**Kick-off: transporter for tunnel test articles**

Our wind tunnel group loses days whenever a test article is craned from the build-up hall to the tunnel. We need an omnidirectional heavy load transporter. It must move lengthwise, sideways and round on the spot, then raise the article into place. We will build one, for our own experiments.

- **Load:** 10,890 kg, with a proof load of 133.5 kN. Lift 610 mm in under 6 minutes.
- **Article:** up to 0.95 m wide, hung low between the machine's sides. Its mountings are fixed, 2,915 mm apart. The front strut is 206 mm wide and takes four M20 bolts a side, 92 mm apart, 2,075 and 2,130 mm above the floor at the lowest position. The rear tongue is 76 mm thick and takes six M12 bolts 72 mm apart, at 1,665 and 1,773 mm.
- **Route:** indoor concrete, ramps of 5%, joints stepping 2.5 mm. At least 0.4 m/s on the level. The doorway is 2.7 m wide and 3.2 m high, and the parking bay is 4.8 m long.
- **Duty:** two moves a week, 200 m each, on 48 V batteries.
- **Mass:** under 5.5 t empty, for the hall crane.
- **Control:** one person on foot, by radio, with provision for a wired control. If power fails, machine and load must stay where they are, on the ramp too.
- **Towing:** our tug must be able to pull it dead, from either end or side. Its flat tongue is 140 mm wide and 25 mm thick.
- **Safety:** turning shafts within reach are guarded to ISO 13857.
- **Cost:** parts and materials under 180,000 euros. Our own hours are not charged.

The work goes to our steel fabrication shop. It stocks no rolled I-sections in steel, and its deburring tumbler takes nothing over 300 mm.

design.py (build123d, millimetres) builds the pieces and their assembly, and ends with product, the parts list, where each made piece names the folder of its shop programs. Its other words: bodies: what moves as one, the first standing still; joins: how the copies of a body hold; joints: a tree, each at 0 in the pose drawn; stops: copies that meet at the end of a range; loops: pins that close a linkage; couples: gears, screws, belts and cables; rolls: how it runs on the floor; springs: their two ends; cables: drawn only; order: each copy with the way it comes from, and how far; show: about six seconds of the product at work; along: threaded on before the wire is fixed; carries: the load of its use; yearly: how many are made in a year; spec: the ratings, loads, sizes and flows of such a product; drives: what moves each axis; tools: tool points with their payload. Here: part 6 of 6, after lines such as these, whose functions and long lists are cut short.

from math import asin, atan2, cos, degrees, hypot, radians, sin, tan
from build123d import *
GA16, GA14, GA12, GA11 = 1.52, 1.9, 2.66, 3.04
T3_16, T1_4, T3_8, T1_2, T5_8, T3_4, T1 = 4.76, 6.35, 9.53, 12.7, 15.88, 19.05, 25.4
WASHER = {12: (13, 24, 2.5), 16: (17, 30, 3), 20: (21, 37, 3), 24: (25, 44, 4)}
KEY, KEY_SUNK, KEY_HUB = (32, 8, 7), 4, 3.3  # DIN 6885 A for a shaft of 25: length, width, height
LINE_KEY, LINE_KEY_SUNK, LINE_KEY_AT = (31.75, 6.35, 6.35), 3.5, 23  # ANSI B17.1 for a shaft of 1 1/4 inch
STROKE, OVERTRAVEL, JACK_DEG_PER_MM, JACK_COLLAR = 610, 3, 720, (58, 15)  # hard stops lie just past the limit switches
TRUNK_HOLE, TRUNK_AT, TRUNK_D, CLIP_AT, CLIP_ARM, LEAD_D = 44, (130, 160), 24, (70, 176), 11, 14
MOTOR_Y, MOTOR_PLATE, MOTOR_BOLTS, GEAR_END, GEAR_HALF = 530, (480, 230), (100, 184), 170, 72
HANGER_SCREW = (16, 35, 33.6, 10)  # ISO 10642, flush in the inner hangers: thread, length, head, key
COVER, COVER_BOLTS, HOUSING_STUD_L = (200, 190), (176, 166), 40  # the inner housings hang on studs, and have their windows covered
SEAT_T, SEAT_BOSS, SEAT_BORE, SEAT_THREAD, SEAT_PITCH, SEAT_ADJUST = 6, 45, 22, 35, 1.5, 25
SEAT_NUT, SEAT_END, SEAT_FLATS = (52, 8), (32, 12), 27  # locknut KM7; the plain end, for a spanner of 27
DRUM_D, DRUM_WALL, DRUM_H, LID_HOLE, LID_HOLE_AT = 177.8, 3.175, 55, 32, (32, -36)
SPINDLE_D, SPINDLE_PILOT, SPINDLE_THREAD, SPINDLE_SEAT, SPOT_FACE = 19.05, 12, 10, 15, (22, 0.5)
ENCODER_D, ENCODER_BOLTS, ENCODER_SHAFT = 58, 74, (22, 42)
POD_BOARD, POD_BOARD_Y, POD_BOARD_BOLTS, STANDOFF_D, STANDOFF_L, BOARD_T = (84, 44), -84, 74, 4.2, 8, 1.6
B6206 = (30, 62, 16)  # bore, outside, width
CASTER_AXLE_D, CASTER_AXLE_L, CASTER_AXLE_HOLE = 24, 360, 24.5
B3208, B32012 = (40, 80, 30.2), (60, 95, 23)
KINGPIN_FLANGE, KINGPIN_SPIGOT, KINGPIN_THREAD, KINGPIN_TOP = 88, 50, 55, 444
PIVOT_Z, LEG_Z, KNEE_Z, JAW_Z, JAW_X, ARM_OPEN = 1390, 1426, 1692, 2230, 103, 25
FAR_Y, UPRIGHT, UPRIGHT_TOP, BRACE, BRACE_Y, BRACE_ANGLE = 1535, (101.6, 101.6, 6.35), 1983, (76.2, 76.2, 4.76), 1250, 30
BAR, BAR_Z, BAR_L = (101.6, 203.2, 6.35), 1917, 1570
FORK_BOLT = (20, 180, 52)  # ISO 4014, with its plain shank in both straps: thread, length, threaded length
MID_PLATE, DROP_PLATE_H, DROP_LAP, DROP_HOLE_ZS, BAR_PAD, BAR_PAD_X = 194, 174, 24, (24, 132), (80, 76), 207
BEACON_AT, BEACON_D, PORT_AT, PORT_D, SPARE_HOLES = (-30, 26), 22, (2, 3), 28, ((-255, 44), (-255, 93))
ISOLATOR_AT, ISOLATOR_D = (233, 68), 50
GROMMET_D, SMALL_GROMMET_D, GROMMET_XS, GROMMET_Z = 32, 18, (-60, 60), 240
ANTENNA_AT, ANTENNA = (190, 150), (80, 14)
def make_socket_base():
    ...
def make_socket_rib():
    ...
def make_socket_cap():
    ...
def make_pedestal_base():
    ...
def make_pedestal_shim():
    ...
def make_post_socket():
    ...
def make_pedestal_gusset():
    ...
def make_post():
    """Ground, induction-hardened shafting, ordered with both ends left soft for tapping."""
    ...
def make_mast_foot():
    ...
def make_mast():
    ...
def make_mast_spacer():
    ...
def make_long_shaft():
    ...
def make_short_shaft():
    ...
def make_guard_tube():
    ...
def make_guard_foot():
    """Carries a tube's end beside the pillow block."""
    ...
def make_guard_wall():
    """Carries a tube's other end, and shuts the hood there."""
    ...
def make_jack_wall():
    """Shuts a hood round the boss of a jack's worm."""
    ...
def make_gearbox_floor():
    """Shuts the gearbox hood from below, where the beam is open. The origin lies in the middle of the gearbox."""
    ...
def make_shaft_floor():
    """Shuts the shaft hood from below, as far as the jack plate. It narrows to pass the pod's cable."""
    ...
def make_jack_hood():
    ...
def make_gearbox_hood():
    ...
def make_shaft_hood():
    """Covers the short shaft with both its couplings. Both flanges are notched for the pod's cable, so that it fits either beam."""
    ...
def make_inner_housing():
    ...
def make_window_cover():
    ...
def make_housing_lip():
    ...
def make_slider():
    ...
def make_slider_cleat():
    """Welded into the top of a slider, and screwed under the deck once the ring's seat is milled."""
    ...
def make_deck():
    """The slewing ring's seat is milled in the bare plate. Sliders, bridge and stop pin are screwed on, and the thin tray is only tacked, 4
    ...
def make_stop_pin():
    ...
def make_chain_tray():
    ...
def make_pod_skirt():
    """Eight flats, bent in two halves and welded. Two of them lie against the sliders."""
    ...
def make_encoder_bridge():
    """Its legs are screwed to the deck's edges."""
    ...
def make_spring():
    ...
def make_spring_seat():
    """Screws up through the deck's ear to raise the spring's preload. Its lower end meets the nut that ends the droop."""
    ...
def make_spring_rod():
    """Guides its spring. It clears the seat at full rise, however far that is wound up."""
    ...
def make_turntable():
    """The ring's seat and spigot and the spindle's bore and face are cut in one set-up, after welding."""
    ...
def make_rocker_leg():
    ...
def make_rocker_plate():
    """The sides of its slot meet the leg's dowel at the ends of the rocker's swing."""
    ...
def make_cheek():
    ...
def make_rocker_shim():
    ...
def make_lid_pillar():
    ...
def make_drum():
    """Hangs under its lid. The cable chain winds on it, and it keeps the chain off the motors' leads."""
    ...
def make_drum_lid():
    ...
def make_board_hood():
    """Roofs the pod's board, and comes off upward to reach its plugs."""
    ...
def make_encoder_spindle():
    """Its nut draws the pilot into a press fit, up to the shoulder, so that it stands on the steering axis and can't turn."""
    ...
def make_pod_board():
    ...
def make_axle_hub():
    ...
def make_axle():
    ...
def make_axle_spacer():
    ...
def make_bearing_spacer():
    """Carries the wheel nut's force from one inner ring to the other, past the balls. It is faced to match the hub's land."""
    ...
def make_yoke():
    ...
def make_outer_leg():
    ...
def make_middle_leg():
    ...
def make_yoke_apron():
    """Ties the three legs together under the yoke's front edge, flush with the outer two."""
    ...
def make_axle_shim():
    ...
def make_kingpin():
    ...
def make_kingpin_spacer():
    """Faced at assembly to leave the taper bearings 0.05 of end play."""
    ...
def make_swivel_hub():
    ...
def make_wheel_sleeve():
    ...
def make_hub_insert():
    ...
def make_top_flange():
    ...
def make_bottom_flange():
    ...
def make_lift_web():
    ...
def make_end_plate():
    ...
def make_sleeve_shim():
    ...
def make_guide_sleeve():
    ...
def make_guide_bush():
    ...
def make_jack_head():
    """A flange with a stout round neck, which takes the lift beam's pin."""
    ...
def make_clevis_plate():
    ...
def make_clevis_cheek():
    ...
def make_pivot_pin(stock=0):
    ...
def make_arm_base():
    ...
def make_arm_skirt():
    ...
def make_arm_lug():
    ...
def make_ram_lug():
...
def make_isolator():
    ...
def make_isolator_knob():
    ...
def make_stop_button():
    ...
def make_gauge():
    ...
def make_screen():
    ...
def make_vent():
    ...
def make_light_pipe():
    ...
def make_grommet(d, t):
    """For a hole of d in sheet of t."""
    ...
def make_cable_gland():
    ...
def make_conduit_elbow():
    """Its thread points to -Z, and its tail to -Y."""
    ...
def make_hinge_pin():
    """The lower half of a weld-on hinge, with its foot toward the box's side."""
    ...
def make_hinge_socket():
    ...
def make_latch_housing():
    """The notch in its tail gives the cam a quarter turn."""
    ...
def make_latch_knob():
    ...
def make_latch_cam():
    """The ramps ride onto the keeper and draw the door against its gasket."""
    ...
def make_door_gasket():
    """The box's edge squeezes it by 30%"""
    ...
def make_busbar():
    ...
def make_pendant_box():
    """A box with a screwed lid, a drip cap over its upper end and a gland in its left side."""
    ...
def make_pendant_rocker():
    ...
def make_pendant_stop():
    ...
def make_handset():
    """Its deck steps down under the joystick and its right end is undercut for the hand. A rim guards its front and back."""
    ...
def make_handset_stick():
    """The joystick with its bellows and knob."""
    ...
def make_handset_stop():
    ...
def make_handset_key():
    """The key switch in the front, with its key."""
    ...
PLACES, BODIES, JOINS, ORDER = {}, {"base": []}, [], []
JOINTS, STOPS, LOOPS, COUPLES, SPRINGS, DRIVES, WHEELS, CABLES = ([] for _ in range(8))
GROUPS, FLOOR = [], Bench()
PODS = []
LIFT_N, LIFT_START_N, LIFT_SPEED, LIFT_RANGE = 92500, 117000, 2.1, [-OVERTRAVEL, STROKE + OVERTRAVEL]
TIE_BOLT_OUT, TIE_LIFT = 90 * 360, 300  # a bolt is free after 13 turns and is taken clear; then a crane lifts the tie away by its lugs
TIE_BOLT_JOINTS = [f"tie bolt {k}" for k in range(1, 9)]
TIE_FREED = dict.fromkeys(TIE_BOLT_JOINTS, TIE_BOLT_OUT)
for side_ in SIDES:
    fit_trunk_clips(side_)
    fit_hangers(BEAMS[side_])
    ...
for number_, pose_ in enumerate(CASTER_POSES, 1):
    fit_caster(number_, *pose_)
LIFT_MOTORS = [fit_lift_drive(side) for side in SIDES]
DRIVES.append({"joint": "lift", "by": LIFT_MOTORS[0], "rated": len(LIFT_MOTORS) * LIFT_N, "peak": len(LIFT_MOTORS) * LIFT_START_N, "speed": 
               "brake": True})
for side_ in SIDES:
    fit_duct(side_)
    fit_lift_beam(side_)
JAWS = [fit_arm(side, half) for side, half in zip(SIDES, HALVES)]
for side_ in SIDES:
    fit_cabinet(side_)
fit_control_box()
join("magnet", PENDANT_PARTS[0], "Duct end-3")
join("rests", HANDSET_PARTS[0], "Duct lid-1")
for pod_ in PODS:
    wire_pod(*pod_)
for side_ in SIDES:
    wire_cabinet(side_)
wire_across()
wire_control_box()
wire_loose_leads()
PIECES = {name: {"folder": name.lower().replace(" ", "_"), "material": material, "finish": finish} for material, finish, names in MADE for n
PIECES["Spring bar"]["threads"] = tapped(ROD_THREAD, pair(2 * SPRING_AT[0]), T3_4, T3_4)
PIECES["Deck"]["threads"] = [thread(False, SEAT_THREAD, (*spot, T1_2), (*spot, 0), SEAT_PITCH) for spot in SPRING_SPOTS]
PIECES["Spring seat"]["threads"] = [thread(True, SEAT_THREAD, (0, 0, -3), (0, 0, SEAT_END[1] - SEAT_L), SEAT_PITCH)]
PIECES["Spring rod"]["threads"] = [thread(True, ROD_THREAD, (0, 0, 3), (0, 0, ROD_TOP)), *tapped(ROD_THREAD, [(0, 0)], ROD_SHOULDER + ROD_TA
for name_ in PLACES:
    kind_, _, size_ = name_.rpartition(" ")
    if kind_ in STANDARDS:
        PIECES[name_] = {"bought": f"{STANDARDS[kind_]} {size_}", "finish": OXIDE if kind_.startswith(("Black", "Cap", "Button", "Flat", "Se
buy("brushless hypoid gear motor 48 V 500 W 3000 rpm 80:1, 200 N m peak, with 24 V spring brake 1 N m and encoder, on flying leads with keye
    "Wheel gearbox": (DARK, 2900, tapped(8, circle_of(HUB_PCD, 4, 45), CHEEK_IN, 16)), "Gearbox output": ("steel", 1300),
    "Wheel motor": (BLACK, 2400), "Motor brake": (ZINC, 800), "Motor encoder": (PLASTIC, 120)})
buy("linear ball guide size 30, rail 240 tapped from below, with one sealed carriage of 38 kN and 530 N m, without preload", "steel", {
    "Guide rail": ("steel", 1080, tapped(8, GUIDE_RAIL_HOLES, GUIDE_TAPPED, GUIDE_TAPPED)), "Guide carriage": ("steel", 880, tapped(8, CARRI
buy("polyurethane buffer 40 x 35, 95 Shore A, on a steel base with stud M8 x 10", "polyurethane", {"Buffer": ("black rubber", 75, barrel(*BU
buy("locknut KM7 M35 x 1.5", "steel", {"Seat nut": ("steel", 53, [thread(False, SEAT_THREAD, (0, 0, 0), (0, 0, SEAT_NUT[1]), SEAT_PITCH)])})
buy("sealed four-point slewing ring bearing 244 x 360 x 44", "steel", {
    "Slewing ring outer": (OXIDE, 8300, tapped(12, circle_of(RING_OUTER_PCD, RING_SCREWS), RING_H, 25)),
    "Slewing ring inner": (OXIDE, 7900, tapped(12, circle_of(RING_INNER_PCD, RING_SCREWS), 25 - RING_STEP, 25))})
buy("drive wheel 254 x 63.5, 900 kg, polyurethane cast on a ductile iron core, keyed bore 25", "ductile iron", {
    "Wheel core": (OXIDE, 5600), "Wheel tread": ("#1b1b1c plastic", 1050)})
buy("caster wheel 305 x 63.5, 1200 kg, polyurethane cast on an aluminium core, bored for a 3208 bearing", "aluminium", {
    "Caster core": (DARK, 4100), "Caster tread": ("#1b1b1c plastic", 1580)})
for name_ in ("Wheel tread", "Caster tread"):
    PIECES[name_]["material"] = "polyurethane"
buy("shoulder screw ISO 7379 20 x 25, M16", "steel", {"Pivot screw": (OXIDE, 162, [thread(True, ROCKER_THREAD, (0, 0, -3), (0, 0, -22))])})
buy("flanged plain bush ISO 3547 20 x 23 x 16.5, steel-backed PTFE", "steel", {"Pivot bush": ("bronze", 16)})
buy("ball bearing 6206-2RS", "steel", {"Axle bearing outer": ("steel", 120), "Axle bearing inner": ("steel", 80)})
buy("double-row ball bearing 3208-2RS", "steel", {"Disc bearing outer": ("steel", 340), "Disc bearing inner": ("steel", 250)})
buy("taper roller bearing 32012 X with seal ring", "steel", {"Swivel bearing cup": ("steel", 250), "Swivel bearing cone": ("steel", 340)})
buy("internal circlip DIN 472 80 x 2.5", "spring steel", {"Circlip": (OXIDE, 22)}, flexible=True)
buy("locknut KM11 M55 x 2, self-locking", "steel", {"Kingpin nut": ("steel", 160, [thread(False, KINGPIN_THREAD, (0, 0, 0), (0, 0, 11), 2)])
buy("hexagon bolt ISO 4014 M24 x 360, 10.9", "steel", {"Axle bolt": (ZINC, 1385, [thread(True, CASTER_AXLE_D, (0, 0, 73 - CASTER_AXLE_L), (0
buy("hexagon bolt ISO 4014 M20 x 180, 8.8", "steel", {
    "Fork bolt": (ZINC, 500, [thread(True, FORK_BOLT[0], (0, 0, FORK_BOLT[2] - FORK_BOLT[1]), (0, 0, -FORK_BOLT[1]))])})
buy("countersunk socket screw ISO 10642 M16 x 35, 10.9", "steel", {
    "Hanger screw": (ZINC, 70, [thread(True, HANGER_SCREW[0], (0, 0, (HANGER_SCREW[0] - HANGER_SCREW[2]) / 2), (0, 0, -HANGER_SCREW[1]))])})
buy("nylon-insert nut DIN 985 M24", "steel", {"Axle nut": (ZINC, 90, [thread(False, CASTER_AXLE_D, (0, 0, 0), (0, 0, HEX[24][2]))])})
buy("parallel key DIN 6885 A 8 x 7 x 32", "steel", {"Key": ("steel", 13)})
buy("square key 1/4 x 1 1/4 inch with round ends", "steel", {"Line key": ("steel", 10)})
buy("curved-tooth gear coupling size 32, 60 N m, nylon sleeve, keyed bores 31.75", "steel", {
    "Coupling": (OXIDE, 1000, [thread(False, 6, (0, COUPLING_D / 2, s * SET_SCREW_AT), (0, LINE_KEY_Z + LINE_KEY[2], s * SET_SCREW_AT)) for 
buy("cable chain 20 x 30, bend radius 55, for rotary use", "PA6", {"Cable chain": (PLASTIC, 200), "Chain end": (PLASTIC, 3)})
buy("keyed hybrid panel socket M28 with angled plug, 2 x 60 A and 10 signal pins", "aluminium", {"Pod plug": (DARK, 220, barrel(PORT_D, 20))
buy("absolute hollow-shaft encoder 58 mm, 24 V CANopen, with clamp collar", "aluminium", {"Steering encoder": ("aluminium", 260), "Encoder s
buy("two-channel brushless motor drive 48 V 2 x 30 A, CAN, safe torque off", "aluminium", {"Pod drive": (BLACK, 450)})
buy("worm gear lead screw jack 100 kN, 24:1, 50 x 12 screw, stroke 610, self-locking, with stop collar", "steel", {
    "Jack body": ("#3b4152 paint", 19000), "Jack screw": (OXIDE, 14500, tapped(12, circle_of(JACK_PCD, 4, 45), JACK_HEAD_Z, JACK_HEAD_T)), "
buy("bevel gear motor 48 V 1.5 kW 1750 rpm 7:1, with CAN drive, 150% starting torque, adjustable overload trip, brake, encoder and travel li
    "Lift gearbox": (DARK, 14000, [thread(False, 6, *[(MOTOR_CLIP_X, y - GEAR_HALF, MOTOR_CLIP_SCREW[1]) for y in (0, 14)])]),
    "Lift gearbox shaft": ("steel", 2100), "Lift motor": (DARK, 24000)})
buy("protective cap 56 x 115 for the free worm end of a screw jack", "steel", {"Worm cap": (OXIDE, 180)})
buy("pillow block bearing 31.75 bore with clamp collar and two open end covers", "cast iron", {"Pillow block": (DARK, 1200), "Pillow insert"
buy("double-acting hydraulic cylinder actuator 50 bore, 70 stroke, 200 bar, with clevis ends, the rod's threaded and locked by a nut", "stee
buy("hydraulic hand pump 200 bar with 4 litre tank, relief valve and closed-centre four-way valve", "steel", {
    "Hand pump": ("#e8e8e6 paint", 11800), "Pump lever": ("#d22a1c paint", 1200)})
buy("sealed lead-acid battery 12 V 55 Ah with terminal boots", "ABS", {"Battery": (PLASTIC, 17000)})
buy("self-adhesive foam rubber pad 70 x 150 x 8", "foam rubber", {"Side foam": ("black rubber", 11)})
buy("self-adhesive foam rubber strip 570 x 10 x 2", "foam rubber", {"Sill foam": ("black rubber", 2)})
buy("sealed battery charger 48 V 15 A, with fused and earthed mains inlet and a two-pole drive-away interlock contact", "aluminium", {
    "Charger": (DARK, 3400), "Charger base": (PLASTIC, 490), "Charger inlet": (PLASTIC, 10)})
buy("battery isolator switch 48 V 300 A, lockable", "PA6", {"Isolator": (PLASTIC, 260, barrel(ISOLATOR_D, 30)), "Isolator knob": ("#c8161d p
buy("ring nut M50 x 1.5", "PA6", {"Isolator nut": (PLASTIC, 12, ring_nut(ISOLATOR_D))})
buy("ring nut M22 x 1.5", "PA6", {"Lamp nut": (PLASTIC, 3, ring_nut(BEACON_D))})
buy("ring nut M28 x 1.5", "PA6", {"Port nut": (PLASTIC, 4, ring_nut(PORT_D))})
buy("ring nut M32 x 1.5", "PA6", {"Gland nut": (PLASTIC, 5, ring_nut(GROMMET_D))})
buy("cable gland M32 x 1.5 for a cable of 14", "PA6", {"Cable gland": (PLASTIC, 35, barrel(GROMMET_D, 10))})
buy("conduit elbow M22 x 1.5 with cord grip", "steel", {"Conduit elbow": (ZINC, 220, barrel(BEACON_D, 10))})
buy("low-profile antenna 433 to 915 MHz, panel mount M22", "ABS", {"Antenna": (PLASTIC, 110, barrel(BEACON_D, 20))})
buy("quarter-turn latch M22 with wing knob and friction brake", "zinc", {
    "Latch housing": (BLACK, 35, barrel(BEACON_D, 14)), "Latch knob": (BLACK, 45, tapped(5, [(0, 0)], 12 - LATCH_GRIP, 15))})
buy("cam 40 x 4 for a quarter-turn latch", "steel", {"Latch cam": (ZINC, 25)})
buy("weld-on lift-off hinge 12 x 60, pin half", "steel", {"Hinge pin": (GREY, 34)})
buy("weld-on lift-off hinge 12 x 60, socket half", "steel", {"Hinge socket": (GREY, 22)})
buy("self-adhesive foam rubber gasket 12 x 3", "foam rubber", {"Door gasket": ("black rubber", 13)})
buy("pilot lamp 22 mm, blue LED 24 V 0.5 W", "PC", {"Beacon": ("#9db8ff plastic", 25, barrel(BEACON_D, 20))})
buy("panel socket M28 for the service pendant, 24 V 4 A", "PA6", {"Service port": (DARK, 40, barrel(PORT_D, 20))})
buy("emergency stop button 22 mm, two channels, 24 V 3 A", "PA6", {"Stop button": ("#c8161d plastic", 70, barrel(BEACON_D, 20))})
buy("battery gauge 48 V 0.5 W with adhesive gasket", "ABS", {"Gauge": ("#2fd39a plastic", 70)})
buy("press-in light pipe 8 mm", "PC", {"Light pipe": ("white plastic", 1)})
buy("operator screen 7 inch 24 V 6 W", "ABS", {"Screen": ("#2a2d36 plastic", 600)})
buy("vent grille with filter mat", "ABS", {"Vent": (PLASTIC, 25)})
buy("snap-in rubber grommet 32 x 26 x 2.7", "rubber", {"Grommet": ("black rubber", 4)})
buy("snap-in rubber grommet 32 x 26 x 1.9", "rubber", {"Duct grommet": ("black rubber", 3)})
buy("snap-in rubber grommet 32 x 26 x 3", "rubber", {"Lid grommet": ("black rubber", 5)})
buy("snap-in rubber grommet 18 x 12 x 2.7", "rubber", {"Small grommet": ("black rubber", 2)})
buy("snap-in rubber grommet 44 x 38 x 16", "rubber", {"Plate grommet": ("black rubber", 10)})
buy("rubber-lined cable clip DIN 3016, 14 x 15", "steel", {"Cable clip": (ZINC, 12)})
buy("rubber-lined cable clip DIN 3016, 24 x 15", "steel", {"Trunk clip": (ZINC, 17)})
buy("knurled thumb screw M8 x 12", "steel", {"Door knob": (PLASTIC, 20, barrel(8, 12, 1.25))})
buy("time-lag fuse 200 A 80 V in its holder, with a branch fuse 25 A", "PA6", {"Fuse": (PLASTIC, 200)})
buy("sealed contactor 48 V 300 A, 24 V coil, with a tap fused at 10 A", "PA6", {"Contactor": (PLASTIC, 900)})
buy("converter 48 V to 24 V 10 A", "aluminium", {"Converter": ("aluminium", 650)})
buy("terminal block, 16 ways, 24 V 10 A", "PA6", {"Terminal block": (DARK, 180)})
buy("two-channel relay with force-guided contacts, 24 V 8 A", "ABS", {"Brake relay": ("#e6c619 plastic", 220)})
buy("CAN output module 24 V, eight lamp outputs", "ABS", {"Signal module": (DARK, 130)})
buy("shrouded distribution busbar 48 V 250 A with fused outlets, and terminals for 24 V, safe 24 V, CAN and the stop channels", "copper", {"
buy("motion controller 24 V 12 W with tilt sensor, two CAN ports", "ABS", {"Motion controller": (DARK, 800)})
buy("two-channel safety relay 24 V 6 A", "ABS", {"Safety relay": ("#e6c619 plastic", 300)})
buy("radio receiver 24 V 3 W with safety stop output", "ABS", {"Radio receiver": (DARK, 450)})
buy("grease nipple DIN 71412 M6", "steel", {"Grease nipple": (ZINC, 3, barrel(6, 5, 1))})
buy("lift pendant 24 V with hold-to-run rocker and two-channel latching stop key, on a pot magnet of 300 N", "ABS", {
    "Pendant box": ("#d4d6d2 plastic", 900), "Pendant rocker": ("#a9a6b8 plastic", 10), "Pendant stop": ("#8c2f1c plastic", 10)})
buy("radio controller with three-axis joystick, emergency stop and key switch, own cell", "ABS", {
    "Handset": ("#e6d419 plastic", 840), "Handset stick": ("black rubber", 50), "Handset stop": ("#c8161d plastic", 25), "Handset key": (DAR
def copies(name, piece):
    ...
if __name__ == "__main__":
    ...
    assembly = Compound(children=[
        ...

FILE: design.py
        *copies("Inner housing", make_inner_housing()),  # Inner housing
        *copies("Window cover", make_window_cover()),  # Window cover
        *copies("Housing lip", make_housing_lip()),  # Housing lip
        *copies("Deck", make_deck()),  # Deck
        *copies("Slider", make_slider()),  # Slider
        *copies("Slider cleat", make_slider_cleat()),  # Slider cleat
        *copies("Chain tray", make_chain_tray()),  # Chain tray
        *copies("Pod skirt", make_pod_skirt()),  # Pod skirt
        *copies("Encoder bridge", make_encoder_bridge()),  # Encoder bridge
        *copies("Stop pin", make_stop_pin()),  # Stop pin
        *copies("Turntable", make_turntable()),  # Turntable
        *copies("Rocker leg", make_rocker_leg()),  # Rocker leg
        *copies("Rocker plate", make_rocker_plate()),  # Rocker plate
        *copies("Cheek", make_cheek()),  # Cheek
        *copies("Rocker shim", make_rocker_shim()),  # Rocker shim
        *copies("Lid pillar", make_lid_pillar()),  # Lid pillar
        *copies("Drum", make_drum()),  # Drum
        *copies("Drum lid", make_drum_lid()),  # Drum lid
        *copies("Board hood", make_board_hood()),  # Board hood
        *copies("Encoder spindle", make_encoder_spindle()),  # Encoder spindle
        *copies("Pod board", make_pod_board()),  # Pod board
        *copies("Axle hub", make_axle_hub()),  # Axle hub
        *copies("Bearing spacer", make_bearing_spacer()),  # Bearing spacer
        *copies("Axle", make_axle()),  # Axle
        *copies("Axle spacer", make_axle_spacer()),  # Axle spacer
        *copies("Wheel core", make_wheel_core()),  # Wheel core
        *copies("Wheel tread", make_wheel_tread()),  # Wheel tread
        *copies("Spring rod", make_spring_rod()),  # Spring rod
        *copies("Spring seat", make_spring_seat()),  # Spring seat
        *copies("Spring", make_spring()),  # Spring
        *copies("Socket base", make_socket_base()),  # Socket base
        *copies("Socket rib", make_socket_rib()),  # Socket rib
        *copies("Socket cap", make_socket_cap()),  # Socket cap
        *copies("Swivel hub", make_swivel_hub()),  # Swivel hub
        *copies("Kingpin spacer", make_kingpin_spacer()),  # Kingpin spacer
        *copies("Yoke", make_yoke()),  # Yoke
        *copies("Kingpin", make_kingpin()),  # Kingpin
        *copies("Middle leg", make_middle_leg()),  # Middle leg
        *copies("Outer leg", make_outer_leg()),  # Outer leg
        *copies("Yoke apron", make_yoke_apron()),  # Yoke apron
        *copies("Wheel sleeve", make_wheel_sleeve()),  # Wheel sleeve
        *copies("Caster core", make_caster_core()),  # Caster core
        *copies("Caster tread", make_caster_tread()),  # Caster tread
        *copies("Hub insert", make_hub_insert()),  # Hub insert
        *copies("Axle shim", make_axle_shim()),  # Axle shim
        *copies("Pedestal base", make_pedestal_base()),  # Pedestal base
        *copies("Pedestal shim", make_pedestal_shim()),  # Pedestal shim
        *copies("Post socket", make_post_socket()),  # Post socket
        *copies("Pedestal gusset", make_pedestal_gusset()),  # Pedestal gusset
        *copies("Post", make_post()),  # Post
        *copies("Jack head", make_jack_head()),  # Jack head
        *copies("Coupling", make_coupling()),  # Coupling
        *copies("Long shaft", make_long_shaft()),  # Long shaft
        *copies("Short shaft", make_short_shaft()),  # Short shaft
        *copies("Guard tube", make_guard_tube()),  # Guard tube
        *copies("Guard foot", make_guard_foot()),  # Guard foot
        *copies("Guard wall", make_guard_wall()),  # Guard wall
        *copies("Jack wall", make_jack_wall()),  # Jack wall
        *copies("Gearbox floor", make_gearbox_floor()),  # Gearbox floor
        *copies("Shaft floor", make_shaft_floor()),  # Shaft floor
        *copies("Jack hood", make_jack_hood()),  # Jack hood
        *copies("Gearbox hood", make_gearbox_hood()),  # Gearbox hood
        *copies("Shaft hood", make_shaft_hood()),  # Shaft hood
        *copies("Worm cap", make_worm_cap()),  # Worm cap
        *copies("Duct trough", make_duct_trough()),  # Duct trough
        *copies("Duct back", make_duct_back()),  # Duct back
        *copies("Duct end", make_duct_end()),  # Duct end
        *copies("Duct lid", make_duct_lid()),  # Duct lid
        *copies("Bottom flange", make_bottom_flange()),  # Bottom flange
        *copies("Lift web", make_lift_web()),  # Lift web
        *copies("Top flange", make_top_flange()),  # Top flange
        *copies("End plate", make_end_plate()),  # End plate
        *copies("Sleeve shim", make_sleeve_shim()),  # Sleeve shim
        *copies("Guide sleeve", make_guide_sleeve()),  # Guide sleeve
        *copies("Guide bush", make_guide_bush()),  # Guide bush
        *copies("Clevis plate", make_clevis_plate()),  # Clevis plate
        *copies("Clevis cheek", make_clevis_cheek()),  # Clevis cheek
        *copies("Pivot pin", make_pivot_pin()),  # Pivot pin
        *copies("Arm base", make_arm_base()),  # Arm base
        *copies("Arm skirt", make_arm_skirt()),  # Arm skirt
        *copies("Ram lug", make_ram_lug()),  # Ram lug
        *copies("Arm lug", make_arm_lug()),  # Arm lug
        *copies("Arm leg", make_arm_leg()),  # Arm leg
        *copies("Leg sleeve", make_leg_sleeve()),  # Leg sleeve
        *copies("Arm slope", make_arm_slope()),  # Arm slope
        *copies("Arm neck", make_arm_neck()),  # Arm neck
        *copies("Jaw", make_jaw()),  # Jaw
        *copies("Jaw horn", make_jaw_horn()),  # Jaw horn
        *copies("Jaw gusset", make_jaw_gusset()),  # Jaw gusset
        *copies("Arm gusset", make_arm_gusset()),  # Arm gusset
        *copies("Arm cheek", make_arm_cheek()),  # Arm cheek

        *copies("Tie middle", make_tie_middle()),  # Tie middle
        *copies("Lifting lug", make_lifting_lug()),  # Lifting lug
        *copies("Tie end", make_tie_end()),  # Tie end
        *copies("Tie flange", make_tie_flange()),  # Tie flange
        *copies("Tie cover", make_tie_cover()),  # Tie cover
        *copies("Upright foot", make_upright_foot()),  # Upright foot
        *copies("Upright", make_upright()),  # Upright
        *copies("Upright sleeve", make_upright_sleeve()),  # Upright sleeve
        *copies("Brace", make_brace()),  # Brace
        *copies("Tube cap", make_tube_cap()),  # Tube cap
        *copies("Gallows post", make_gallows_post()),  # Gallows post
        *copies("Gallows slope", make_gallows_slope()),  # Gallows slope
        *copies("Gallows arm", make_gallows_arm()),  # Gallows arm
        *copies("Gallows web", make_gallows_web()),  # Gallows web
        *copies("Hanging plate", make_hanging_plate()),  # Hanging plate
        *copies("Coil hook", make_coil_hook()),  # Coil hook
        *copies("Cross bar", make_cross_bar()),  # Cross bar
        *copies("Bar pad", make_bar_pad()),  # Bar pad
        *copies("Bar strap", make_bar_strap()),  # Bar strap
        *copies("Strap shim", make_strap_shim()),  # Strap shim
        *copies("Middle plate", make_middle_plate()),  # Middle plate
        *copies("Drop plate", make_drop_plate()),  # Drop plate
        *copies("Mast foot", make_mast_foot()),  # Mast foot
        *copies("Mast", make_mast()),  # Mast
        *copies("Mast spacer", make_mast_spacer()),  # Mast spacer
        *copies("Right bracket", make_right_bracket()),  # Right bracket
        *copies("Left bracket", make_left_bracket()),  # Left bracket
        *copies("Cabinet shell", make_cabinet_shell()),  # Cabinet shell
        *copies("Cabinet side", make_cabinet_side()),  # Cabinet side
        *copies("Sill", make_sill()),  # Sill
        *copies("Battery spacer", make_battery_spacer()),  # Battery spacer
        *copies("Hold down", make_hold_down()),  # Hold down
        *copies("Right panel", make_right_panel()),  # Right panel
        *copies("Panel board", make_panel_board()),  # Panel board
        *copies("Right door", make_right_door()),  # Right door
        *copies("Left panel", make_left_panel()),  # Left panel
        *copies("Left door", make_left_door()),  # Left door
        *copies("Control shell", make_control_shell()),  # Control shell
        *copies("Control side", make_control_side()),  # Control side
        *copies("Hinge side", make_hinge_side()),  # Hinge side
        *copies("Door keeper", make_door_keeper()),  # Door keeper
        *copies("Control door", make_control_door()),  # Control door
        *copies("Lid grommet", make_grommet(LID_HOLE, GA11)),  # Lid grommet
        *copies("Pod drive", make_pod_drive()),  # Pod drive
        *copies("Pod plug", make_pod_plug()),  # Pod plug
        *copies("Slewing ring outer", make_slewing_outer()),  # Slewing ring outer
        *copies("Slewing ring inner", make_slewing_inner()),  # Slewing ring inner
        *copies("Wheel gearbox", make_wheel_gearbox()),  # Wheel gearbox
        *copies("Gearbox output", make_gearbox_output()),  # Gearbox output
        *copies("Wheel motor", make_wheel_motor()),  # Wheel motor
        *copies("Motor brake", make_motor_brake()),  # Motor brake
        *copies("Motor encoder", make_motor_encoder()),  # Motor encoder
        *copies("Axle bearing outer", make_bearing_ring(B6206, True)),  # Axle bearing outer
        *copies("Axle bearing inner", make_bearing_ring(B6206, False)),  # Axle bearing inner
        *copies("Key", make_key(KEY)),  # Key
        *copies("Line key", make_key(LINE_KEY)),  # Line key
        *copies("Pivot bush", make_pivot_bush()),  # Pivot bush
        *copies("Pivot screw", make_pivot_screw()),  # Pivot screw
        *copies("Cable chain", make_cable_chain()),  # Cable chain
        *copies("Chain end", make_chain_end()),  # Chain end
        *copies("Steering encoder", make_steering_encoder()),  # Steering encoder
        *copies("Encoder shaft", make_ring(SPINDLE_SEAT, *ENCODER_SHAFT)),  # Encoder shaft
        *copies("Guide rail", make_guide_rail()),  # Guide rail
        *copies("Guide carriage", make_guide_carriage()),  # Guide carriage
        *copies("Buffer", make_buffer()),  # Buffer
        *copies("Seat nut", make_slotted_nut(SEAT_THREAD, *SEAT_NUT)),  # Seat nut
        *copies("Swivel bearing cup", make_bearing_ring(B32012, True)),  # Swivel bearing cup
        *copies("Swivel bearing cone", make_bearing_ring(B32012, False)),  # Swivel bearing cone
        *copies("Disc bearing outer", make_bearing_ring(B3208, True)),  # Disc bearing outer
        *copies("Disc bearing inner", make_bearing_ring(B3208, False)),  # Disc bearing inner
        *copies("Circlip", make_circlip()),  # Circlip
        *copies("Axle bolt", make_hex_bolt(CASTER_AXLE_D, CASTER_AXLE_L)),  # Axle bolt
        *copies("Axle nut", make_nut(CASTER_AXLE_D, nylon=True)),  # Axle nut
        *copies("Kingpin nut", make_slotted_nut(KINGPIN_THREAD, 75, 11)),  # Kingpin nut
        *copies("Jack body", make_jack_body()),  # Jack body
        *copies("Jack screw", make_jack_screw()),  # Jack screw
        *copies("Jack worm", make_jack_worm()),  # Jack worm
        *copies("Lift gearbox", make_lift_gearbox()),  # Lift gearbox
        *copies("Lift gearbox shaft", drive_shaft(GEAR_END)),  # Lift gearbox shaft
        *copies("Lift motor", make_lift_motor()),  # Lift motor
        *copies("Pillow block", make_pillow_block()),  # Pillow block
        *copies("Pillow insert", make_pillow_insert()),  # Pillow insert
        *copies("Plate grommet", make_grommet(TRUNK_HOLE, T5_8)),  # Plate grommet
        *copies("Duct grommet", make_grommet(GROMMET_D, GA14)),  # Duct grommet
        *copies("Cable gland", make_cable_gland()),  # Cable gland
        *copies("Gland nut", make_ring(GROMMET_D, 41, 5)),  # Gland nut
        *copies("Busbar", make_busbar()),  # Busbar
        *copies("Grease nipple", make_grease_nipple()),  # Grease nipple
        *copies("Hand pump", make_hand_pump()),  # Hand pump
        *copies("Pump lever", make_pump_lever()),  # Pump lever
        *copies("Cable clip", make_cable_clip(LEAD_D)),  # Cable clip
        *copies("Trunk clip", make_cable_clip(TRUNK_D)),  # Trunk clip
        *copies("Ram barrel", make_ram_barrel()),  # Ram barrel
        *copies("Ram rod", make_ram_rod()),  # Ram rod
        *copies("Sill foam", make_sill_foam()),  # Sill foam
        *copies("Side foam", make_side_foam()),  # Side foam
        *copies("Vent", make_vent()),  # Vent
        *copies("Charger", make_charger()),  # Charger
        *copies("Charger base", make_charger_base()),  # Charger base
        *copies("Charger inlet", make_charger_inlet()),  # Charger inlet
        *copies("Small grommet", make_grommet(SMALL_GROMMET_D, GA12)),  # Small grommet
        *copies("Grommet", make_grommet(GROMMET_D, GA12)),  # Grommet
        *copies("Fuse", make_unit("Fuse")),  # Fuse
        *copies("Contactor", make_unit("Contactor")),  # Contactor
        *copies("Converter", make_unit("Converter")),  # Converter
        *copies("Terminal block", make_unit("Terminal block")),  # Terminal block
        *copies("Brake relay", make_unit("Brake relay")),  # Brake relay
        *copies("Signal module", make_unit("Signal module")),  # Signal module
        *copies("Isolator", make_isolator()),  # Isolator
        *copies("Isolator knob", make_isolator_knob()),  # Isolator knob
        *copies("Isolator nut", make_ring(ISOLATOR_D, 62, 5)),  # Isolator nut
        *copies("Battery", make_battery()),  # Battery
        *copies("Light pipe", make_light_pipe()),  # Light pipe
        *copies("Gauge", make_gauge()),  # Gauge
        *copies("Beacon", panel_fitting(BEACON_D, 35, 28, 9)),  # Beacon
        *copies("Lamp nut", make_ring(BEACON_D, 30, 5)),  # Lamp nut
        *copies("Door knob", panel_fitting(8, 12, 27, 8)),  # Door knob
        *copies("Service port", panel_fitting(PORT_D, 25, 40, 10)),  # Service port
        *copies("Port nut", make_ring(PORT_D, 36, 5)),  # Port nut
        *copies("Motion controller", make_unit("Motion controller")),  # Motion controller
        *copies("Safety relay", make_unit("Safety relay")),  # Safety relay
        *copies("Radio receiver", make_unit("Radio receiver")),  # Radio receiver
        *copies("Antenna", panel_fitting(BEACON_D, 20, *ANTENNA)),  # Antenna
        *copies("Conduit elbow", make_conduit_elbow()),  # Conduit elbow
        *copies("Hinge pin", make_hinge_pin()),  # Hinge pin
        *copies("Hinge socket", make_hinge_socket()),  # Hinge socket
        *copies("Latch housing", make_latch_housing()),  # Latch housing
        *copies("Latch knob", make_latch_knob()),  # Latch knob
        *copies("Latch cam", make_latch_cam()),  # Latch cam
        *copies("Door gasket", make_door_gasket()),  # Door gasket
        *copies("Screen", make_screen()),  # Screen
        *copies("Stop button", make_stop_button()),  # Stop button
        *copies("Pendant box", make_pendant_box()),  # Pendant box
        *copies("Pendant rocker", make_pendant_rocker()),  # Pendant rocker
        *copies("Pendant stop", make_pendant_stop()),  # Pendant stop
        *copies("Handset", make_handset()),  # Handset
        *copies("Handset stick", make_handset_stick()),  # Handset stick
        *copies("Handset stop", make_handset_stop()),  # Handset stop
        *copies("Handset key", make_handset_key()),  # Handset key
        *copies("Hanger screw", make_flat_screw(*HANGER_SCREW)),  # Hanger screw
        *copies("Housing stud M12x40", make_rod(12, HOUSING_STUD_L)),  # Housing stud M12x40
        *copies("Thread lock screw M6x10", make_cap_screw(6, 10)),  # Thread lock screw M6x10
        *copies("Cap screw M6x12", make_cap_screw(6, 12)),  # Cap screw M6x12
        *copies("Bolt M12x20", make_hex_bolt(12, 20)),  # Bolt M12x20
        *copies("Bolt M6x12", make_hex_bolt(6, 12)),  # Bolt M6x12
        *copies("Standoff M3x8", make_ring(3, STANDOFF_D, STANDOFF_L)),  # Standoff M3x8
        *copies("Clinch nut M4", make_clinch_nut(4)),  # Clinch nut M4
        *copies("Cap screw M3x6", make_cap_screw(3, 6)),  # Cap screw M3x6
        *copies("Cap screw M4x8", make_cap_screw(4, 8)),  # Cap screw M4x8
        *copies("Cap screw M4x12", make_cap_screw(4, 12)),  # Cap screw M4x12
        *copies("Cap screw M12x35", make_cap_screw(12, 35)),  # Cap screw M12x35
        *copies("Cap screw M12x25", make_cap_screw(12, 25)),  # Cap screw M12x25
        *copies("Cap screw M8x35", make_cap_screw(8, 35)),  # Cap screw M8x35
        *copies("Washer M20", make_ring(*WASHER[20])),  # Washer M20
        *copies("Washer M24", make_ring(*WASHER[24])),  # Washer M24
        *copies("Washer M12", make_ring(*WASHER[12])),  # Washer M12
        *copies("Locknut M20", make_nut(20, nylon=True)),  # Locknut M20
        *copies("Flat screw M12x30", make_flat_screw(12, 30)),  # Flat screw M12x30
        *copies("Button screw M5x12", make_button_screw(5, 12)),  # Button screw M5x12
        *copies("Locknut M8", make_nut(8, nylon=True)),  # Locknut M8
        *copies("Washer M16", make_ring(*WASHER[16])),  # Washer M16
        *copies("Tie rod M16x300", make_rod(16, 300)),  # Tie rod M16x300
        *copies("Locknut M16", make_nut(16, nylon=True)),  # Locknut M16
        *copies("Button screw M8x16", make_button_screw(8, 16)),  # Button screw M8x16
        *copies("Bolt M16x35", make_hex_bolt(16, 35)),  # Bolt M16x35
        *copies("Bolt M16x40", make_hex_bolt(16, 40)),  # Bolt M16x40
        *copies("Bolt M16x45", make_hex_bolt(16, 45)),  # Bolt M16x45
        *copies("Flat screw M12x40", make_flat_screw(12, 40)),  # Flat screw M12x40
        *copies("Bolt M12x30", make_hex_bolt(12, 30)),  # Bolt M12x30
        *copies("Set screw M6x6", make_set_screw(6, 6)),  # Set screw M6x6
        *copies("Bolt M12x35", make_hex_bolt(12, 35)),  # Bolt M12x35
        *copies("Cap screw M6x20", make_cap_screw(6, 20)),  # Cap screw M6x20
        *copies("Button screw M4x6", make_button_screw(4, 6)),  # Button screw M4x6
        *copies("Cap screw M10x60", make_cap_screw(10, 60)),  # Cap screw M10x60
        *copies("Black nut M10", make_nut(10)),  # Black nut M10
        *copies("Black bolt M12x25", make_hex_bolt(12, 25)),  # Black bolt M12x25
        *copies("Cap screw M8x20", make_cap_screw(8, 20)),  # Cap screw M8x20
        *copies("Button screw M6x12", make_button_screw(6, 12)),  # Button screw M6x12
        *copies("Button screw M6x16", make_button_screw(6, 16)),  # Button screw M6x16
        *copies("Black bolt M12x45", make_hex_bolt(12, 45)),  # Black bolt M12x45
        *copies("Black nut M12", make_nut(12)),  # Black nut M12
        *copies("Dowel 20x60", make_dowel(20, 60)),  # Dowel 20x60
        *copies("Dowel 12x35", make_dowel(12, 35)),  # Dowel 12x35
        *copies("Fork bolt", make_hex_bolt(*FORK_BOLT[:2])),  # Fork bolt
        *copies("Cap screw M16x35", make_cap_screw(16, 35)),  # Cap screw M16x35
        *copies("Bolt M12x120", make_hex_bolt(12, 120)),  # Bolt M12x120
        *copies("Nut M12", make_nut(12)),  # Nut M12
        *copies("Clinch nut M3", make_clinch_nut(3)),  # Clinch nut M3
        *copies("Button screw M3x8", make_button_screw(3, 8)),  # Button screw M3x8
        *copies("Stud M5x25", make_stud(5, 25)),  # Stud M5x25
        *copies("Nut M5", make_nut(5)),  # Nut M5
        *copies("Button screw M10x25", make_button_screw(10, 25)),  # Button screw M10x25
        *copies("Locknut M10", make_nut(10, nylon=True)),  # Locknut M10
        *copies("Tie rod M8x240", make_rod(8, 240)),  # Tie rod M8x240
        *copies("Button screw M3x6", make_button_screw(3, 6)),  # Button screw M3x6
        *copies("Button screw M4x8", make_button_screw(4, 8)),  # Button screw M4x8
        *copies("Bolt M8x12", make_hex_bolt(8, 12)),  # Bolt M8x12
        *copies("Button screw M4x10", make_button_screw(4, 10)),  # Button screw M4x10
    ])

PAYLOAD_KG, PAYLOAD_N, BALLAST_N = 10890, 106800, 133500
STEERS, ARMS, DROP_PLATES = [table for *_, table, _ in PODS], ["right arm", "left arm"], ["Drop plate-1", "Drop plate-2"]
TOOL_AT = [0, FAR_Y - BAR[0] / 2, BAR_Z - BAR[1] / 2 - DROP_PLATE_H + DROP_HOLE_ZS[0]]

product = {
    "name": "Omnidirectional heavy load transporter",
    "yearly": 1,
    "pieces": PIECES,
    "bodies": BODIES,
    "joins": JOINS,
    "joints": JOINTS,
    "stops": STOPS,
    "loops": LOOPS,
    "couples": COUPLES,
    "springs": SPRINGS,
    "drives": DRIVES,
    "rolls": {"along": [0, 1, 0], "wheels": WHEELS},
    # The test article is bolted between the two jaws at one end and to the drop plates at the other.
    "tools": [{"on": DROP_PLATES[0], "at": TOOL_AT, "payload_kg": PAYLOAD_KG}],
    "carries": [{"on": JAWS, "newtons": PAYLOAD_N / 2}, {"on": DROP_PLATES, "newtons": PAYLOAD_N / 2}],
    "cables": CABLES,
    "order": ORDER,
    "show": [
        {"move": {"roll": -900}, "seconds": 1},
        {"move": TIE_FREED, "seconds": 0.3},
        {"move": {"tie": TIE_LIFT}, "seconds": 0.4},
        {"move": dict.fromkeys(ARMS, ARM_OPEN), "seconds": 0.7},
        {"move": dict.fromkeys(ARMS, 0), "seconds": 0.7},
        {"move": {"tie": 0}, "seconds": 0.4},
        {"move": dict.fromkeys(TIE_BOLT_JOINTS, 0), "seconds": 0.3},
        {"move": {**dict.fromkeys(STEERS, 90), "lift": 560}, "seconds": 1.2},
        {"move": dict.fromkeys(STEERS, 0), "seconds": 0.7},
        {"move": {"roll": 0, "lift": 0}, "seconds": 1.2},
    ],
    "spec": {
        "grams": 4250000,
        "volts": 48,
        "work": [{"drive": "lift", "by": "motor", "out": "lift", "travel": STROKE, "newtons": BALLAST_N, "rated": 2 * LIFT_N}],
    },
}
